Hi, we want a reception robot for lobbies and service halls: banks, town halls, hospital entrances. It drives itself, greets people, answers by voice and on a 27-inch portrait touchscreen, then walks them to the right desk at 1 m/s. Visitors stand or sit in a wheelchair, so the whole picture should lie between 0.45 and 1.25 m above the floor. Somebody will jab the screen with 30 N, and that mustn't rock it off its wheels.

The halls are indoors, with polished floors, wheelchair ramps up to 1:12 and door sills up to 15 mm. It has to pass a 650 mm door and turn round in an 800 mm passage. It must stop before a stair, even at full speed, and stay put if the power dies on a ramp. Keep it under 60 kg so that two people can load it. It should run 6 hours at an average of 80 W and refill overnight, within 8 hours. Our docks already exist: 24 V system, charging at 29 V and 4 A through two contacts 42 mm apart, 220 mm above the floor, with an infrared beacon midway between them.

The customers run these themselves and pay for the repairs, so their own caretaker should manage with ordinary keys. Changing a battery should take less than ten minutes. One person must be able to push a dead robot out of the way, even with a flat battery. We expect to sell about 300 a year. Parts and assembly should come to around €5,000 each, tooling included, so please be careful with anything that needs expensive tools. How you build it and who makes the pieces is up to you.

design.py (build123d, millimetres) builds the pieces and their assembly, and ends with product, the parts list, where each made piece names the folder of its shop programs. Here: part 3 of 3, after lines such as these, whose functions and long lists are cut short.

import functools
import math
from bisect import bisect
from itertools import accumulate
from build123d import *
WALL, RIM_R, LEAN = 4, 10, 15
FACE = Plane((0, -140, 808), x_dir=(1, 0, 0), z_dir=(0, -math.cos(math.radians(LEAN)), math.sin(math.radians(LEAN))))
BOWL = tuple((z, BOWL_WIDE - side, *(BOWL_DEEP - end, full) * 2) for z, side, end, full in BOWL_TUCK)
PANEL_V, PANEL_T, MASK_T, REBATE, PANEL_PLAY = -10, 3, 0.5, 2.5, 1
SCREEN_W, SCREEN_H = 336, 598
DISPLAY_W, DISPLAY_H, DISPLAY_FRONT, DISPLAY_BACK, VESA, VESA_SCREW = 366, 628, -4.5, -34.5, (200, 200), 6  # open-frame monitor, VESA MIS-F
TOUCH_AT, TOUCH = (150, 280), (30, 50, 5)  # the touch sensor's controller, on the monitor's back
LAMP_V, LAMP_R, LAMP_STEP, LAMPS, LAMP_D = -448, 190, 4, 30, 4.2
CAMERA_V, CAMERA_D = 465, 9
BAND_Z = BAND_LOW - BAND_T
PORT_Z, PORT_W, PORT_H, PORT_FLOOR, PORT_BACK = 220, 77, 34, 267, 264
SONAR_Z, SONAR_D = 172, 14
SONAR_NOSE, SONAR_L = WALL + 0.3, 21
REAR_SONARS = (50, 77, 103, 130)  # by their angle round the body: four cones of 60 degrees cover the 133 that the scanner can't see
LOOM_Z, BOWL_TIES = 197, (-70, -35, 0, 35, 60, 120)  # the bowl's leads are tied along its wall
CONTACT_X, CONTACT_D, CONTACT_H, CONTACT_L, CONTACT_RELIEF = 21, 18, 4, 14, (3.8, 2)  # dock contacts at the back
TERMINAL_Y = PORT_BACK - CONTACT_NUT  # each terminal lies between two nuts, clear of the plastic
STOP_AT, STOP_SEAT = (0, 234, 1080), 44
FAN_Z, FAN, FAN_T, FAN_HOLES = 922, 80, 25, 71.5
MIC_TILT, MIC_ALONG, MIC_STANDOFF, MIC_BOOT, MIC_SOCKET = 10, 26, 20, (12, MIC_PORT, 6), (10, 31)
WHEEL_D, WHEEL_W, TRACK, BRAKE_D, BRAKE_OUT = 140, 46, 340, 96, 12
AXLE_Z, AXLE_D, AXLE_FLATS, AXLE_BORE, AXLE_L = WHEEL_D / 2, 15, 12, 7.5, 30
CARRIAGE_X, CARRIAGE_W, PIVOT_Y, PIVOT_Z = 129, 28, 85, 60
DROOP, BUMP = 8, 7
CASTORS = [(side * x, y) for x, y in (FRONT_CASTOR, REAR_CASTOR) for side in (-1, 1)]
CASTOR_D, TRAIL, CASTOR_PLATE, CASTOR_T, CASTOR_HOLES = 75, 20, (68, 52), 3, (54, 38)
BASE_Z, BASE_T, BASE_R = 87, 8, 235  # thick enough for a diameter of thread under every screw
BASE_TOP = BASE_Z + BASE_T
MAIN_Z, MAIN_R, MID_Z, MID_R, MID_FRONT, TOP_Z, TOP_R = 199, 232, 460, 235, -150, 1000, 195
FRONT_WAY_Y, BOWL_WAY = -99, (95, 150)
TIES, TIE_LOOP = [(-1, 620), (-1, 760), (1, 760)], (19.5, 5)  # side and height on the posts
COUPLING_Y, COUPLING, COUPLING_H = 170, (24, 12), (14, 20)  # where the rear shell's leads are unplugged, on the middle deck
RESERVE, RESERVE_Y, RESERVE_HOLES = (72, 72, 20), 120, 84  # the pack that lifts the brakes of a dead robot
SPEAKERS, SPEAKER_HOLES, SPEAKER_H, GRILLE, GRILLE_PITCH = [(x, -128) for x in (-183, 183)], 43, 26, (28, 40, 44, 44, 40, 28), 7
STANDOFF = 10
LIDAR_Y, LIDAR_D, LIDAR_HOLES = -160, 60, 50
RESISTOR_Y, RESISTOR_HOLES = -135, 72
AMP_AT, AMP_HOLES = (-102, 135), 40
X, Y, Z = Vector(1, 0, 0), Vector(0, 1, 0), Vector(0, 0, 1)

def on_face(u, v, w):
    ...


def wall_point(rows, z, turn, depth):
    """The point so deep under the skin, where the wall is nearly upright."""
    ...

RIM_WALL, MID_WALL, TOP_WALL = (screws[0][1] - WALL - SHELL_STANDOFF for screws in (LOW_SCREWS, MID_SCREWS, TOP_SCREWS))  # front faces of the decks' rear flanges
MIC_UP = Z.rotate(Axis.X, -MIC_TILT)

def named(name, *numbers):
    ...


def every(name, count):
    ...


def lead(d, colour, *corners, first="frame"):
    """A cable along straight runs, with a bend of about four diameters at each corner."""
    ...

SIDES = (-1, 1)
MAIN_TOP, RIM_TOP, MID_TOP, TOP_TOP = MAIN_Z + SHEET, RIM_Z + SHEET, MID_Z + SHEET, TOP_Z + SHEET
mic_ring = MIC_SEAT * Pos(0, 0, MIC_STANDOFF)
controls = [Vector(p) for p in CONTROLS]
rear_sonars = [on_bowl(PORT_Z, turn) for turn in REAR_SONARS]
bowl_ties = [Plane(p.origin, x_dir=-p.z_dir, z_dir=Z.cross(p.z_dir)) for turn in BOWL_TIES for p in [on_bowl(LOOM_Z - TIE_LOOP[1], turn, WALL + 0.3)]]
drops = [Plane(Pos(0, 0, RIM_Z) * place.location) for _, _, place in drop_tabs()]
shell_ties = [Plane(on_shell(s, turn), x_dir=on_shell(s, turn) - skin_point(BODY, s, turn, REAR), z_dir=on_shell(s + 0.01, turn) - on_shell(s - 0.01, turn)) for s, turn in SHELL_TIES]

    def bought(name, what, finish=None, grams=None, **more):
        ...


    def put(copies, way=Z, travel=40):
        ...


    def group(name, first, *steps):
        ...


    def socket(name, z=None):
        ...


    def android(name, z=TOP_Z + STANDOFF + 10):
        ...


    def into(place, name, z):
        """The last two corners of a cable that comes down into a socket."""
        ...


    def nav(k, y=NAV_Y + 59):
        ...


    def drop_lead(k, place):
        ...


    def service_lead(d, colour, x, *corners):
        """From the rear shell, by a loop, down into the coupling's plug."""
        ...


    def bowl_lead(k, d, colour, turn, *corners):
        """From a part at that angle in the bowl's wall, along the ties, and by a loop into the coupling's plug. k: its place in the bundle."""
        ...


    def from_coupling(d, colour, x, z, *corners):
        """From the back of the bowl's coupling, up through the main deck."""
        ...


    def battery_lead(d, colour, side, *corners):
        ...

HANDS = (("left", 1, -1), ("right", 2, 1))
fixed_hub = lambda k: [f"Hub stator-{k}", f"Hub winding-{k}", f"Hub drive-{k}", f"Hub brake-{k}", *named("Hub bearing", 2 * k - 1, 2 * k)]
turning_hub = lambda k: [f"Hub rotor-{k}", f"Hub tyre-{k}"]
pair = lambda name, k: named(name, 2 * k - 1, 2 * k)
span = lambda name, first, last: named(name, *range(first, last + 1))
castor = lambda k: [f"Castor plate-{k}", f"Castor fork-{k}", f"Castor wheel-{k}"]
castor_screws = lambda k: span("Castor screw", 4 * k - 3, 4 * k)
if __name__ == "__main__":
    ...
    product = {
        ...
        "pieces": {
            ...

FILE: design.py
            **bought("Cable tie", "cable tie on a self-adhesive base 19 x 19", "white plastic", 2.5),
            **{name: {"bought": size} for name, size in {
                "Camera screw": "TAPPING 2.9x9.5", "Fan screw": "TAPPING 4.8x13", "Board screw": "ISO7380 M3x6", "Speaker screw": "ISO7380 M3x6", "Scanner screw": "ISO7380 M3x8",
                "Resistor screw": "ISO7380 M4x8", "Strap screw": "ISO7380 M4x6", "Computer screw": "ISO7380 M4x8", "Carrier screw": "ISO7380 M4x10", "Spacer screw": "ISO7380 M4x10",
                "Cover screw": "ISO7380 M4x12", "Bowl screw": "ISO7380 M4x12", "Hood screw": "ISO7380 M5x8", "Castor screw": "ISO7380 M5x10", "Flange screw": "ISO7380 M5x10",
                "Cheek screw": "ISO7380 M6x10", "Display screw": "ISO7380 M6x10", "Bracket screw": "ISO7380 M6x12", "Deck screw": "ISO7380 M6x16", "Ballast screw": "ISO7380 M6x16", "Cap screw": "ISO4762 M6x25",
                "Post screw": "ISO4762 M8x20", "Contact nut": "ISO4032 M5", "Sensor nut": "ISO4035 M12x1", "Floor nut": "ISO4032 M4", "Insert": "INSERT M4x8",
                "Pad screw": "ISO4762 M6x25", "Support screw": "ISO4762 M5x16", "Clamp screw": "ISO4762 M4x25", "Shaft screw": "ISO4762 M8x20", "Box screw": "ISO7380 M3x8", "Reserve screw": "ISO7380 M4x8",
                "Clinch nut M4": "CLINCH M4", "Clinch nut M5": "CLINCH M5", "Clinch nut M6": "CLINCH M6",
                "Board standoff": "STANDOFF M3x10", "Ring standoff": "STANDOFF M3x20", "Shell standoff": "STANDOFF M4x20", "Door standoff": "STANDOFF M4x30"}.items()},
        },
        "bodies": {
            "frame": ["Base plate-1"],
            **{f"{hand} carriage": [f"Wheel carriage-{k}", f"Axle cap-{k}", *pair("Pivot bush", k), *pair("Cap screw", k), *fixed_hub(k),
                                    f"Castor pad-{k}", *pair("Pad screw", k), f"Castor plate-{k + 2}", *castor_screws(k + 2)] for hand, k, _ in HANDS},
            **{f"{hand} wheel": turning_hub(k) for hand, k, _ in HANDS},
            **{f"castor {k}": [f"Castor fork-{k}"] for k in range(1, 5)},
            **{f"castor wheel {k}": [f"Castor wheel-{k}"] for k in range(1, 5)},
        },
        # Every screw in the running gear and the frame takes medium thread locker, which is not listed as a join
        "joins": [
            *[[copy, host, "glue"] for host, copies in {
                "Front shell-1": span("Seam rib", 1, 2) + every("Shell boss", 4) + ["Face mask-1", "Lamp board-1", "Face camera-1"],
                "Rear shell-1": span("Seam rib", 3, 4) + span("Cable tie", 4, 5), "Seam rib-3": span("Ball stud", 1, 4), "Seam rib-4": span("Ball stud", 5, 8),
                "Face mask-1": ["Face panel-1"], "Display-1": ["Touch controller-1"],
                "Bowl-1": ["Sensor bezel-1", "Contact block-1"] + every("Sonar", 5) + span("Cable tie", 6, 11), "Contact block-1": ["Dock eye-1"],
                "Slot floor-1": every("Band arc", 2) + every("Slot wall", 2), "Band arc-1": ["LED strip-1"], "Band arc-2": ["LED strip-2"],
                "Base plate-1": span("Glide strip", 1, 2) + every("Droop washer", 2) + every("Buffer", 2), "Battery hood-1": span("Glide strip", 3, 4) + ["Foam pad-1"], "Battery strap-1": ["Foam pad-2"],
                "Rim deck-1": every("Box gasket", 2), "Microphone ring-1": every("Microphone boot", 4),
                "Mast post-1": span("Cable tie", 1, 2), "Mast post-2": ["Cable tie-3"]}.items() for copy in copies],
            *[[f"Insert-{k}", f"Shell boss-{k}", "press"] for k in range(1, 5)],
            *[[copy, host, "press"] for host, copies in {
                "Seam rib-1": span("Catch grommet", 1, 4), "Seam rib-2": span("Catch grommet", 5, 8),
                "Base plate-1": every("Wheel grommet", 2), "Wheel carriage-1": pair("Pivot bush", 1), "Wheel carriage-2": pair("Pivot bush", 2),
                "Battery hood-1": span("Clinch nut M4", 1, 2),
                "Battery strap-1": every("Door standoff", 2),
                "Mast post-1": named("Height pin", 1, 3), "Mast post-2": named("Height pin", 2, 4),
                "Main deck-1": span("Cable bush", 1, 4) + span("Clinch nut M6", 1, 2) + span("Board standoff", 1, 8),
                "Rim deck-1": span("Shell standoff", 1, 2),
                "Middle deck-1": span("Cable bush", 5, 6) + span("Clinch nut M6", 3, 4) + span("Clinch nut M4", 3, 8) + span("Shell standoff", 3, 4),
                "Top deck-1": span("Cable bush", 7, 9) + span("Board standoff", 9, 14) + span("Shell standoff", 5, 6),
                "Display carrier-1": every("Clinch nut M5", 4) + every("Ring standoff", 2)}.items() for copy in copies],
            *[[f"Ball stud-{k}", f"Catch grommet-{k}", "snap"] for k in range(1, 9)],
            ["Service coupling-1", "Middle deck-1", "snap"], ["Bowl coupling-1", "Main deck-1", "snap"],
            *[["Rocker shaft-1", support, "clamp"] for support in every("Shaft support", 2)],
        ],
        "joints": [
            # On a level floor, wheel and rear castor hold the carriage at 0; it comes to its lower stop when the robot is lifted.
            *[{"name": f"{hand} suspension", "type": "hinge", "on": "frame", "moves": f"{hand} carriage", "at": [side * CARRIAGE_X, PIVOT_Y, PIVOT_Z],
               "axis": [-1, 0, 0], "range": [-DROOP, BUMP]} for hand, _, side in HANDS],
            *[{"name": f"{hand} wheel", "type": "hinge", "on": f"{hand} carriage", "moves": f"{hand} wheel", "at": [side * TRACK / 2, 0, AXLE_Z], "axis": [1, 0, 0]} for hand, _, side in HANDS],
            *[{"name": f"swivel {k}", "type": "hinge", "on": body, "moves": f"castor {k}", "at": [x, y, BASE_Z - 7], "axis": [0, 0, 1]}
              for k, ((x, y), body) in enumerate(zip(CASTORS, ("frame", "frame", "left carriage", "right carriage")), 1)],
            *[{"name": f"castor wheel {k}", "type": "hinge", "on": f"castor {k}", "moves": f"castor wheel {k}", "at": [x, y + TRAIL, CASTOR_D / 2], "axis": [1, 0, 0]} for k, (x, y) in enumerate(CASTORS, 1)],
        ],
        "stops": [stop for hand, k, _ in HANDS for stop in (
            {"joint": f"{hand} suspension", "at": -DROOP, "between": [f"Wheel carriage-{k}", f"Droop washer-{k}"]},
            {"joint": f"{hand} suspension", "at": BUMP, "between": [f"Wheel carriage-{k}", f"Buffer-{k}"]})],
        # 816 degrees a second is 1 m/s, on open level floor; it runs at 0.5 where its inertial sensor finds a slope, and backs, docks and crosses sills at 0.3.
        # Each hub's 98 x 20 core gives 4.5 N m at 15 kPa in its air gap, which is its 150 W at 320 rpm, and three times that for seconds.
        "drives": [{"joint": f"{hand} wheel", "by": [f"Hub stator-{k}", f"Hub rotor-{k}"], "rated": 4.5, "peak": 13.5, "speed": 816, "brake": True} for hand, k, _ in HANDS],
        "rolls": {"along": [0, -1, 0], "wheels": [[f"{hand} wheel", f"Hub tyre-{k}"] for hand, k, _ in HANDS] + [[f"castor wheel {k}", f"Castor wheel-{k}"] for k in range(1, 5)]},
        # Rails
        #   24 V, from the battery's 60 A plug, to each wheel: 20 A fuse (F1, F2), 30 A relay (K1, K2), 30 A plug. 8 A at rated torque, 24 A for seconds at the peak.
        #   24 V, 4.5 A: fuse F3 and the main switch, to the converters; and through F6 to the stop circuit, the relays' coils and the brakes (0.35 A each).
        #   29 V, 4 A charge: the socket by F4 and its diode, the dock contacts by F5 and theirs. Each is sensed: the cable bars driving, the dock does not.
        #   12 V, 3 A (U1): display, 2.5 A. 12 V, 3 A (U2): lights, and the Android board with fan, amplifier and its USB loads, 2.3 A.
        #   12 V, 3 A (U3): drop sensors, and the navigation computer with scanner and depth camera on its USB, 1.6 A.
        #   5 V, 1 A (U4): controller, CAN, sonars and dock eye.
        #   24 V, 0.7 A, from the reserve pack by F9 and a diode: to the release button alone, past battery, main switch, F3 and F6. It lifts the brakes for two hours.
        # The battery's gauge reports its charge by CAN, and the controller switches each converter. It stands with the brakes closed (71 W with every load at its rating)
        # and drives a quarter of the time (110 W): 80 W, for 6.4 h of the pack's 640 Wh down to 20 %, where it docks. There U1 to U3 are off, and it is full in 5.1 h.
        # At 5 % it shuts the computers down and lets U4 go; the dock, the cable or the main switch wakes it.
        # Each wheel's own drive, encoder and brake: one cable through its axle. At the supply's plug its thin cores run on, to a plug for CAN, stop, brake and braking resistor.
        # The stop button has two channels. One tells both drives to stop, which takes them 0.5 s; the other drops K3 after 0.7 s, with no software,
        # and with it K1, K2 and K4: the drives are cut and the brakes close. They close at once if the main switch or the battery goes off.
        # The drives are precharged, and the controller tests each relay before a start. The release button lifts the brakes while it is held, to push the robot.
        # Sonars, drop sensors and dock eye go to the controller; it talks to the navigation computer, and that to the Android board.
        # It backs only while the rear sonars find 0.3 m free, or nothing but the dock; a rise in the drives' current stops it as a contact.
        "cables": [
            battery_lead(7, "red", -1, (-15, 170, 224), (-15, 120, 264), (-15, 10, 264), *into(socket, "battery", 264)),
            battery_lead(3, "grey", 1, (-30, 150, 212), (-104, 140, 230), (-135, 100, 230), (-135, 17, 238), *into(socket, "gauge", 238)),
            *[lead(7, "black", (side * (CARRIAGE_X - 16), 0, AXLE_Z), (side * 98, 0, AXLE_Z), (side * 55, -3, 50), (side * 55, FRONT_WAY_Y, 50), (side * 55, FRONT_WAY_Y, 125), (side * 55, -93, 170), (side * 55, -93, 258),
                   *into(socket, f"{hand} wheel", 258), first=f"{hand} carriage") for hand, _, side in HANDS],
            *[lead(4, "black", socket(f"{hand} wheel"), socket(f"{hand} wheel", 244), *into(socket, f"{hand} hub", 244)) for hand, _, side in HANDS],
            lead(4, "brown", (-7, RESISTOR_Y + 15, BASE_TOP + 7), (-7, -93, BASE_TOP + 7), (-7, -93, 246), (-9, -40, 246), *into(socket, "resistor", 246)),
            *[drop_lead(k, place) for k, place in enumerate(drops, 1)],
            # The bowl's leads stay with the bowl, and end in one plug. Their loop lets it hang out of the battery door while the bowl is raised or lowered.
            bowl_lead(1, 3, "grey", -90, wall_point(BOWL, SONAR_Z, 270, SONAR_L), (0, -234, SONAR_Z), (30, -240, LOOM_Z - 8)),
            bowl_lead(7, 3.5, "black", -90, (34, 16 - PORT_BACK, PORT_Z - 7), (50, 16 - PORT_BACK, PORT_Z - 7)),
            *[bowl_lead(k, 3, "grey", turn, *[place.origin - place.z_dir * (SONAR_L + more) for more in (0, 13)]) for k, turn, place in zip((8, 5, 2, 0), REAR_SONARS, rear_sonars)],
            bowl_lead(4, 3, "grey", 90, (0, 254, PORT_Z), (0, 242, PORT_Z)),
            *[bowl_lead(k, 3, colour, turn, (side * CONTACT_X, TERMINAL_Y - 0.5, PORT_Z - 5), (side * CONTACT_X, TERMINAL_Y - 3, LOOM_Z + 2)) for k, side, turn, colour in ((3, -1, 94, "red"), (6, 1, 86, "black"))],
            from_coupling(5, "grey", -3, -6, *into(socket, "bowl", 250)),
            *[from_coupling(3, colour, 2.5 * side, 6, *[Vector(p) + X * 2.5 * side for p in into(socket, "dock", 248)]) for side, colour in ((-1, "red"), (1, "black"))],
            from_coupling(3.5, "black", 3, -4, (78, 135, 265), (78, 135, 310), (77, 79, 400), (77, 79, nav(1)[2]), nav(1, 30), nav(1)),
            *[lead(2, colour, *[Vector(p) + Y * 1.5 * side for p in ((RESERVE[0] / 2, RESERVE_Y - 25, MID_TOP + 14), (50, RESERVE_Y - 25, MID_TOP + 14), (71, 71, MID_TOP + 14), (71, 71, 380), *into(socket, "reserve", 300))])
              for side, colour in ((1, "red"), (-1, "black"))],
            *[lead(2.5, "white", (side * 228.5, side * 10, BAND_Z + 2.5), (side * 214, side * 10, BAND_Z + 2.5), (side * 214, side * 10, 222), (side * 160, 35, 222), (side * 128, 47, 252), *into(socket, name, 252))
              for side, name in ((-1, "front band"), (1, "rear band"))],
            lead(3, "white", on_face(0, LAMP_V + 3, -11), on_face(0, LAMP_V + 3, -50), (-60, -60, 350), *into(socket, "lamps", 350)),
            # The rear shell's leads stay with the shell, and end in one plug. Their loops let it be drawn back 300 and unplugged.
            lead(9, "black", socket("service"), socket("service", 320), (0, COUPLING_Y, 390), (0, COUPLING_Y, MID_TOP - COUPLING_H[0])),
            service_lead(5, "yellow", -8, (0, 189, STOP_AT[2]), (0, 160, STOP_AT[2]),
                         *[place.from_local_coords((*TIE_LOOP, z)) for place, z in ((shell_ties[1], 125), (shell_ties[1], -40), (shell_ties[0], 40), (shell_ties[0], -170))], (-70, 150, 560), (-70, 150, 700)),
            *[service_lead(5, colour, x, p - Y * 30, p - Y * 62, (p.X, 215, 700)) for p, colour, x in ((controls[1], "red", -2.5), (controls[3], "orange", 7))],
            service_lead(3, "blue", 2, controls[2] - Y * 30, controls[2] - Y * 50, (2, 225, 600), (2, 195, 600), (2, 195, 700)),
            lead(4, "red", socket("display"), socket("display", 290), (-76, 76, 380), (-76, 76, 840), on_face(-30, 130, -90), on_face(-30, 130, DISPLAY_BACK - 12)),
            lead(4, "red", socket("android"), socket("android", 300), (-70, 86, 400), (-70, 86, 1050), *into(android, "supply", 1050)),
            lead(4, "red", socket("nav"), socket("nav", 300), (-63, 77, 390), (-63, 77, nav(-2)[2]), nav(-2, 35), nav(-2)),
            lead(4, "grey", socket("link"), socket("link", 290), (64, 75, 380), (64, 75, 508), (-24, 60, 508), nav(-1, 24), nav(-1)),
            lead(4, "black", (39, LIDAR_Y, MAIN_TOP + 12), (148, -125, MAIN_TOP + 12), (148, 135, MAIN_TOP + 12), (70, 135, MAIN_TOP + 12), (70, 135, 300), (69, 86, 400), (69, 86, 498), (0, 45, 498), nav(0, 20), nav(0)),
            lead(5, "blue", nav(2), nav(2, 25), (48, 25, 600), (76, 83, 700), (76, 83, 1055), *into(android, "network", 1055)),
            lead(6, "black", on_face(30, 130, DISPLAY_BACK - 12), on_face(30, 130, -95), (66, 76, 925), (66, 76, 1068), *into(android, "video", 1068)),
            # The touch sensor's flat tail goes round the monitor's upper edge.
            lead(0.3, "orange", *[on_face(TOUCH_AT[0], v, w) for v, w in ((SCREEN_H / 2, MASK_T - REBATE), (SCREEN_H / 2, -WALL - 0.25), (DISPLAY_H / 2 + 4, -WALL - 0.25),
                                                                       (DISPLAY_H / 2 + 4, DISPLAY_BACK - 3), (TOUCH_AT[1] + TOUCH[1] / 2, DISPLAY_BACK - 3))]),
            lead(3, "black", on_face(*TOUCH_AT, DISPLAY_BACK - TOUCH[2]), on_face(*TOUCH_AT, -75), (100, 40, 1062), (75, 150, 1062), *into(android, "touch", 1046)),
            lead(3, "black", on_face(0, CAMERA_V, -22), on_face(0, CAMERA_V, -50), (-4, 105, 1235), android("camera")),
            lead(3, "black", (mic_ring * Pos(*MIC_SOCKET, -3)).position, *into(android, "microphones", 1240)),
            lead(3, "grey", android("sound"), android("sound", 1040), (AMP_AT[0] + 14, AMP_AT[1], 1040), (AMP_AT[0] + 14, AMP_AT[1], TOP_Z + STANDOFF + 10)),
            *[lead(2.5, "grey", (AMP_AT[0] - 14, AMP_AT[1] + 10 * side, TOP_Z + STANDOFF + 10), (AMP_AT[0] - 14, AMP_AT[1] + 10 * side, 1062), (*way, 1062), (*way, 410),
                   (x, y, 410), (x, y, RIM_TOP + SPEAKER_H)) for side, way, (x, y) in zip(SIDES, ((-69, 72), (-62, 84)), SPEAKERS)],
            lead(2.5, "red", android("fan"), android("fan", 1040), (99, 135, 1040), (99, 135, 975), (30, 170, FAN_Z + 33), (30, TOP_WALL - FAN_T, FAN_Z + 33)),
            *[lead(2, "black", (side * 160, 50, TOP_Z - 11), (side * 160, 50, 975), (side * 160, 155, 975), (side * 160, 155, 1034), *into(android, f"{hand} aerial", 1034)) for hand, _, side in HANDS],
        ],
        "order": [
            {"put": ["Base plate-1"]},
            put(span("Glide strip", 1, 2) + every("Droop washer", 2) + ["Brake resistor-1"], Z, 50),
            put(every("Buffer", 2), -Z), put(every("Resistor screw", 2)),
            group("hood", "Battery hood-1", put(span("Clinch nut M4", 1, 2), -Y, 10), put("Glide strip-3", X, 20), put("Glide strip-4", -X, 20), put("Foam pad-1", Y, 20)),
            put("@hood"), put(every("Hood screw", 4)),
            put(every("Ballast", 2)), put(every("Ballast screw", 4), -Z),
            put(every("Pillar", 4)), put(span("Deck screw", 1, 4), -Z),
            *[step for k in (1, 2) for step in (
                group(f"post {k}", f"Mast post-{k}", put(named("Slot nut", k, k + 2), -Z, 420), put(named("Slot nut", k + 4, k + 6), Z, 380)), put(f"@post {k}"))],
            put(span("Post screw", 1, 2), -Z),
            put(every("Shaft support", 2), -Z), put("Rocker shaft-1", X, 300), put(every("Support screw", 4), -Z),
            *[step for hand, k, side in HANDS for step in (
                group(f"{hand} drive", f"Wheel carriage-{k}",
                      put(f"Pivot bush-{2 * k - 1}", -X), put(f"Pivot bush-{2 * k}", X), put(f"Castor pad-{k}", -Z), put(pair("Pad screw", k)),
                      put(fixed_hub(k) + turning_hub(k), X * side), put(f"Axle cap-{k}", -Z), put(pair("Cap screw", k), -Z)),
                put(f"Shaft sleeve-{k}", X * side, 60), put(f"@{hand} drive", X * side, 140), put(f"End washer-{k}", X * side), put(f"Shaft screw-{k}", X * side))],
            put(every("Clamp screw", 2), Y), put(every("Bowl spacer", 6), -Z),
            put(every("Wheel grommet", 2), Z, 50),  # round each wheel's cable, once its plugs are through the plate
            group("main deck", "Main deck-1",
                  put(span("Clinch nut M6", 1, 2) + span("Board standoff", 1, 8), -Z), put("Bowl coupling-1", Y),
                  put(span("Cable bush", 1, 4) + every("Floor spacer", 6) + ["Laser scanner-1", "Power board-1"]), put(span("Board screw", 1, 8)), put(every("Scanner screw", 4) + span("Spacer screw", 1, 6), -Z)),
            put("@main deck", Z, 900), put(span("Deck screw", 5, 8)),
            put(span("Bracket", 1, 2)), put(span("Bracket screw", 1, 2), -Y, 30), put(span("Bracket screw", 5, 6)),
            group("slot", "Slot floor-1", put("Band arc-1"), put("Band arc-2"), put("LED strip-1"), put("LED strip-2"), put("Slot wall-1"), put("Slot wall-2")),
            put("@slot", Z, 780), put(every("Rim spacer", 4) + every("Floor nut", 2)),
            group("rim deck", "Rim deck-1", put(span("Shell standoff", 1, 2), -Y),
                  put(every("Loudspeaker", 2) + every("Box gasket", 2)), put(every("Speaker screw", 8)), put(every("Speaker box", 2)), put(every("Box screw", 6)),
                  *[step for k, place in enumerate(drops, 1) for step in (put(f"Drop sensor-{k}", place.z_dir, 30), put(f"Sensor nut-{k}", -place.z_dir, 20))]),
            put("@rim deck", Z, 750), put(span("Spacer screw", 7, 10)),
            put(span("Height pin", 1, 2), -Y),
            group("middle deck", "Middle deck-1",
                  put(span("Clinch nut M6", 3, 4) + span("Clinch nut M4", 3, 8), -Z), put(span("Shell standoff", 3, 4), -Y),
                  put(span("Cable bush", 5, 6) + span("Bracket", 3, 4) + ["Navigation computer-1", "Service coupling-1", "Reserve pack-1"]),
                  put(span("Bracket screw", 7, 8) + every("Computer screw", 4) + every("Reserve screw", 2))),
            put("@middle deck", Z, 580), put(span("Bracket screw", 3, 4), -Y, 30),
            put(span("Cable tie", 1, 2), X, 30), put("Cable tie-3", -X, 30), put("Height pin-3", -X), put("Height pin-4", X),
            put("Cheek-1", -X), put("Cheek-2", X), put(named("Cheek screw", 1, 3), -X), put(named("Cheek screw", 2, 4), X),
            group("top deck", "Top deck-1",
                  put(span("Board standoff", 9, 14), -Z), put(span("Shell standoff", 5, 6) + ["Fan-1"], -Y),
                  put(every("Fan screw", 4), Y),
                  put(span("Cable bush", 7, 9) + every("Antenna", 2) + ["Android board-1", "Amplifier-1"]), put(span("Board screw", 9, 14)), put(every("Antenna nut", 2), -Z)),
            put("@top deck", Z, 150), put(span("Post screw", 3, 4)),
            group("screen", "Display carrier-1",
                  put(named("Clinch nut M5", 1, 3), X, 10), put(named("Clinch nut M5", 2, 4), -X, 10), put(every("Ring standoff", 2), -MIC_UP, 25),
                  put("Microphone ring-1", MIC_UP), put(span("Board screw", 15, 16) + every("Microphone boot", 4), MIC_UP),
                  put("Display-1", FACE.z_dir), put(every("Display screw", 4) + ["Touch controller-1"], -FACE.z_dir)),
            put("@screen", -Y, 150), put(named("Flange screw", 1, 3), -X), put(named("Flange screw", 2, 4), X),
            group("eyes", "Sensor bezel-1", put("Depth camera-1", Y), put(every("Camera screw", 2), Y)),
            group("contacts", "Contact block-1", put(every("Charge contact", 2), Y), put(pair("Contact nut", 1), -Y),
                  put(every("Ring terminal", 2) + ["Dock eye-1"], -Y), put(pair("Contact nut", 2), -Y)),
            group("bowl", "Bowl-1", put("@eyes", Y), put("Sonar-1", Y), put("@contacts", -Y),
                  *[put(f"Sonar-{k}", -place.z_dir) for k, place in enumerate(rear_sonars, 2)], *[put(f"Cable tie-{k}", place.x_dir) for k, place in enumerate(bowl_ties, 6)]),
            put("@bowl", -Z, 290), put(every("Bowl screw", 6), -Z),
            *[put(castor(k), -Z, 100) for k in range(1, 5)],
            put(every("Castor screw", 16), -Z, 100),
            group("front", "Front shell-1",
                  put(every("Shell boss", 4) + ["Lamp board-1", "Face camera-1"], -FACE.z_dir), put(every("Insert", 4), -FACE.z_dir), put(span("Seam rib", 1, 2), Y), put(every("Catch grommet", 8), Y),
                  put("Face mask-1", FACE.z_dir), put("Face panel-1", FACE.z_dir)),
            put("@front", FACE.z_dir, 320), put(span("Carrier screw", 1, 4), -FACE.z_dir),
            group("rear", "Rear shell-1", put(["Stop button-1", "Main switch-1", "Release button-1", "Charge socket-1"], Y, 60),
                  put(["Stop nut-1", "Switch nut-1", "Release nut-1", "Socket nut-1"] + span("Seam rib", 3, 4), -Y, 60), put(every("Ball stud", 8), -Y),
                  *[put(f"Cable tie-{k}", place.x_dir) for k, place in enumerate(shell_ties, 4)]),
            put("@rear", Y, 300), put(span("Cover screw", 1, 6), Y),
            put("Battery-1", Y, 320),
            group("strap", "Battery strap-1", put(every("Door standoff", 2) + ["Foam pad-2"], -Y)),
            put("@strap", Y, 70), put(every("Strap screw", 2), Y, 60),
            put("Battery door-1", Y, 50), put(span("Cover screw", 7, 8), Y),
        ],
        "show": [
            {"light": True, "seconds": 0.5},
            {"move": {"roll": 700}, "seconds": 2.2},
            {"move": {f"swivel {k}": 180 for k in range(1, 5)}, "seconds": 0.7},
            {"move": {"roll": 0}, "seconds": 2.6},
        ],
        "spec": {"size": [562, 550, 1270], "grams": 58000, "volts": 24, "watts": 80, "run_hours": 6,
                 "loads": [{"on": "Display-1", "newtons": 30, "way": list(-FACE.z_dir), "at": list(on_face(0, 250, 0))}]},
    }
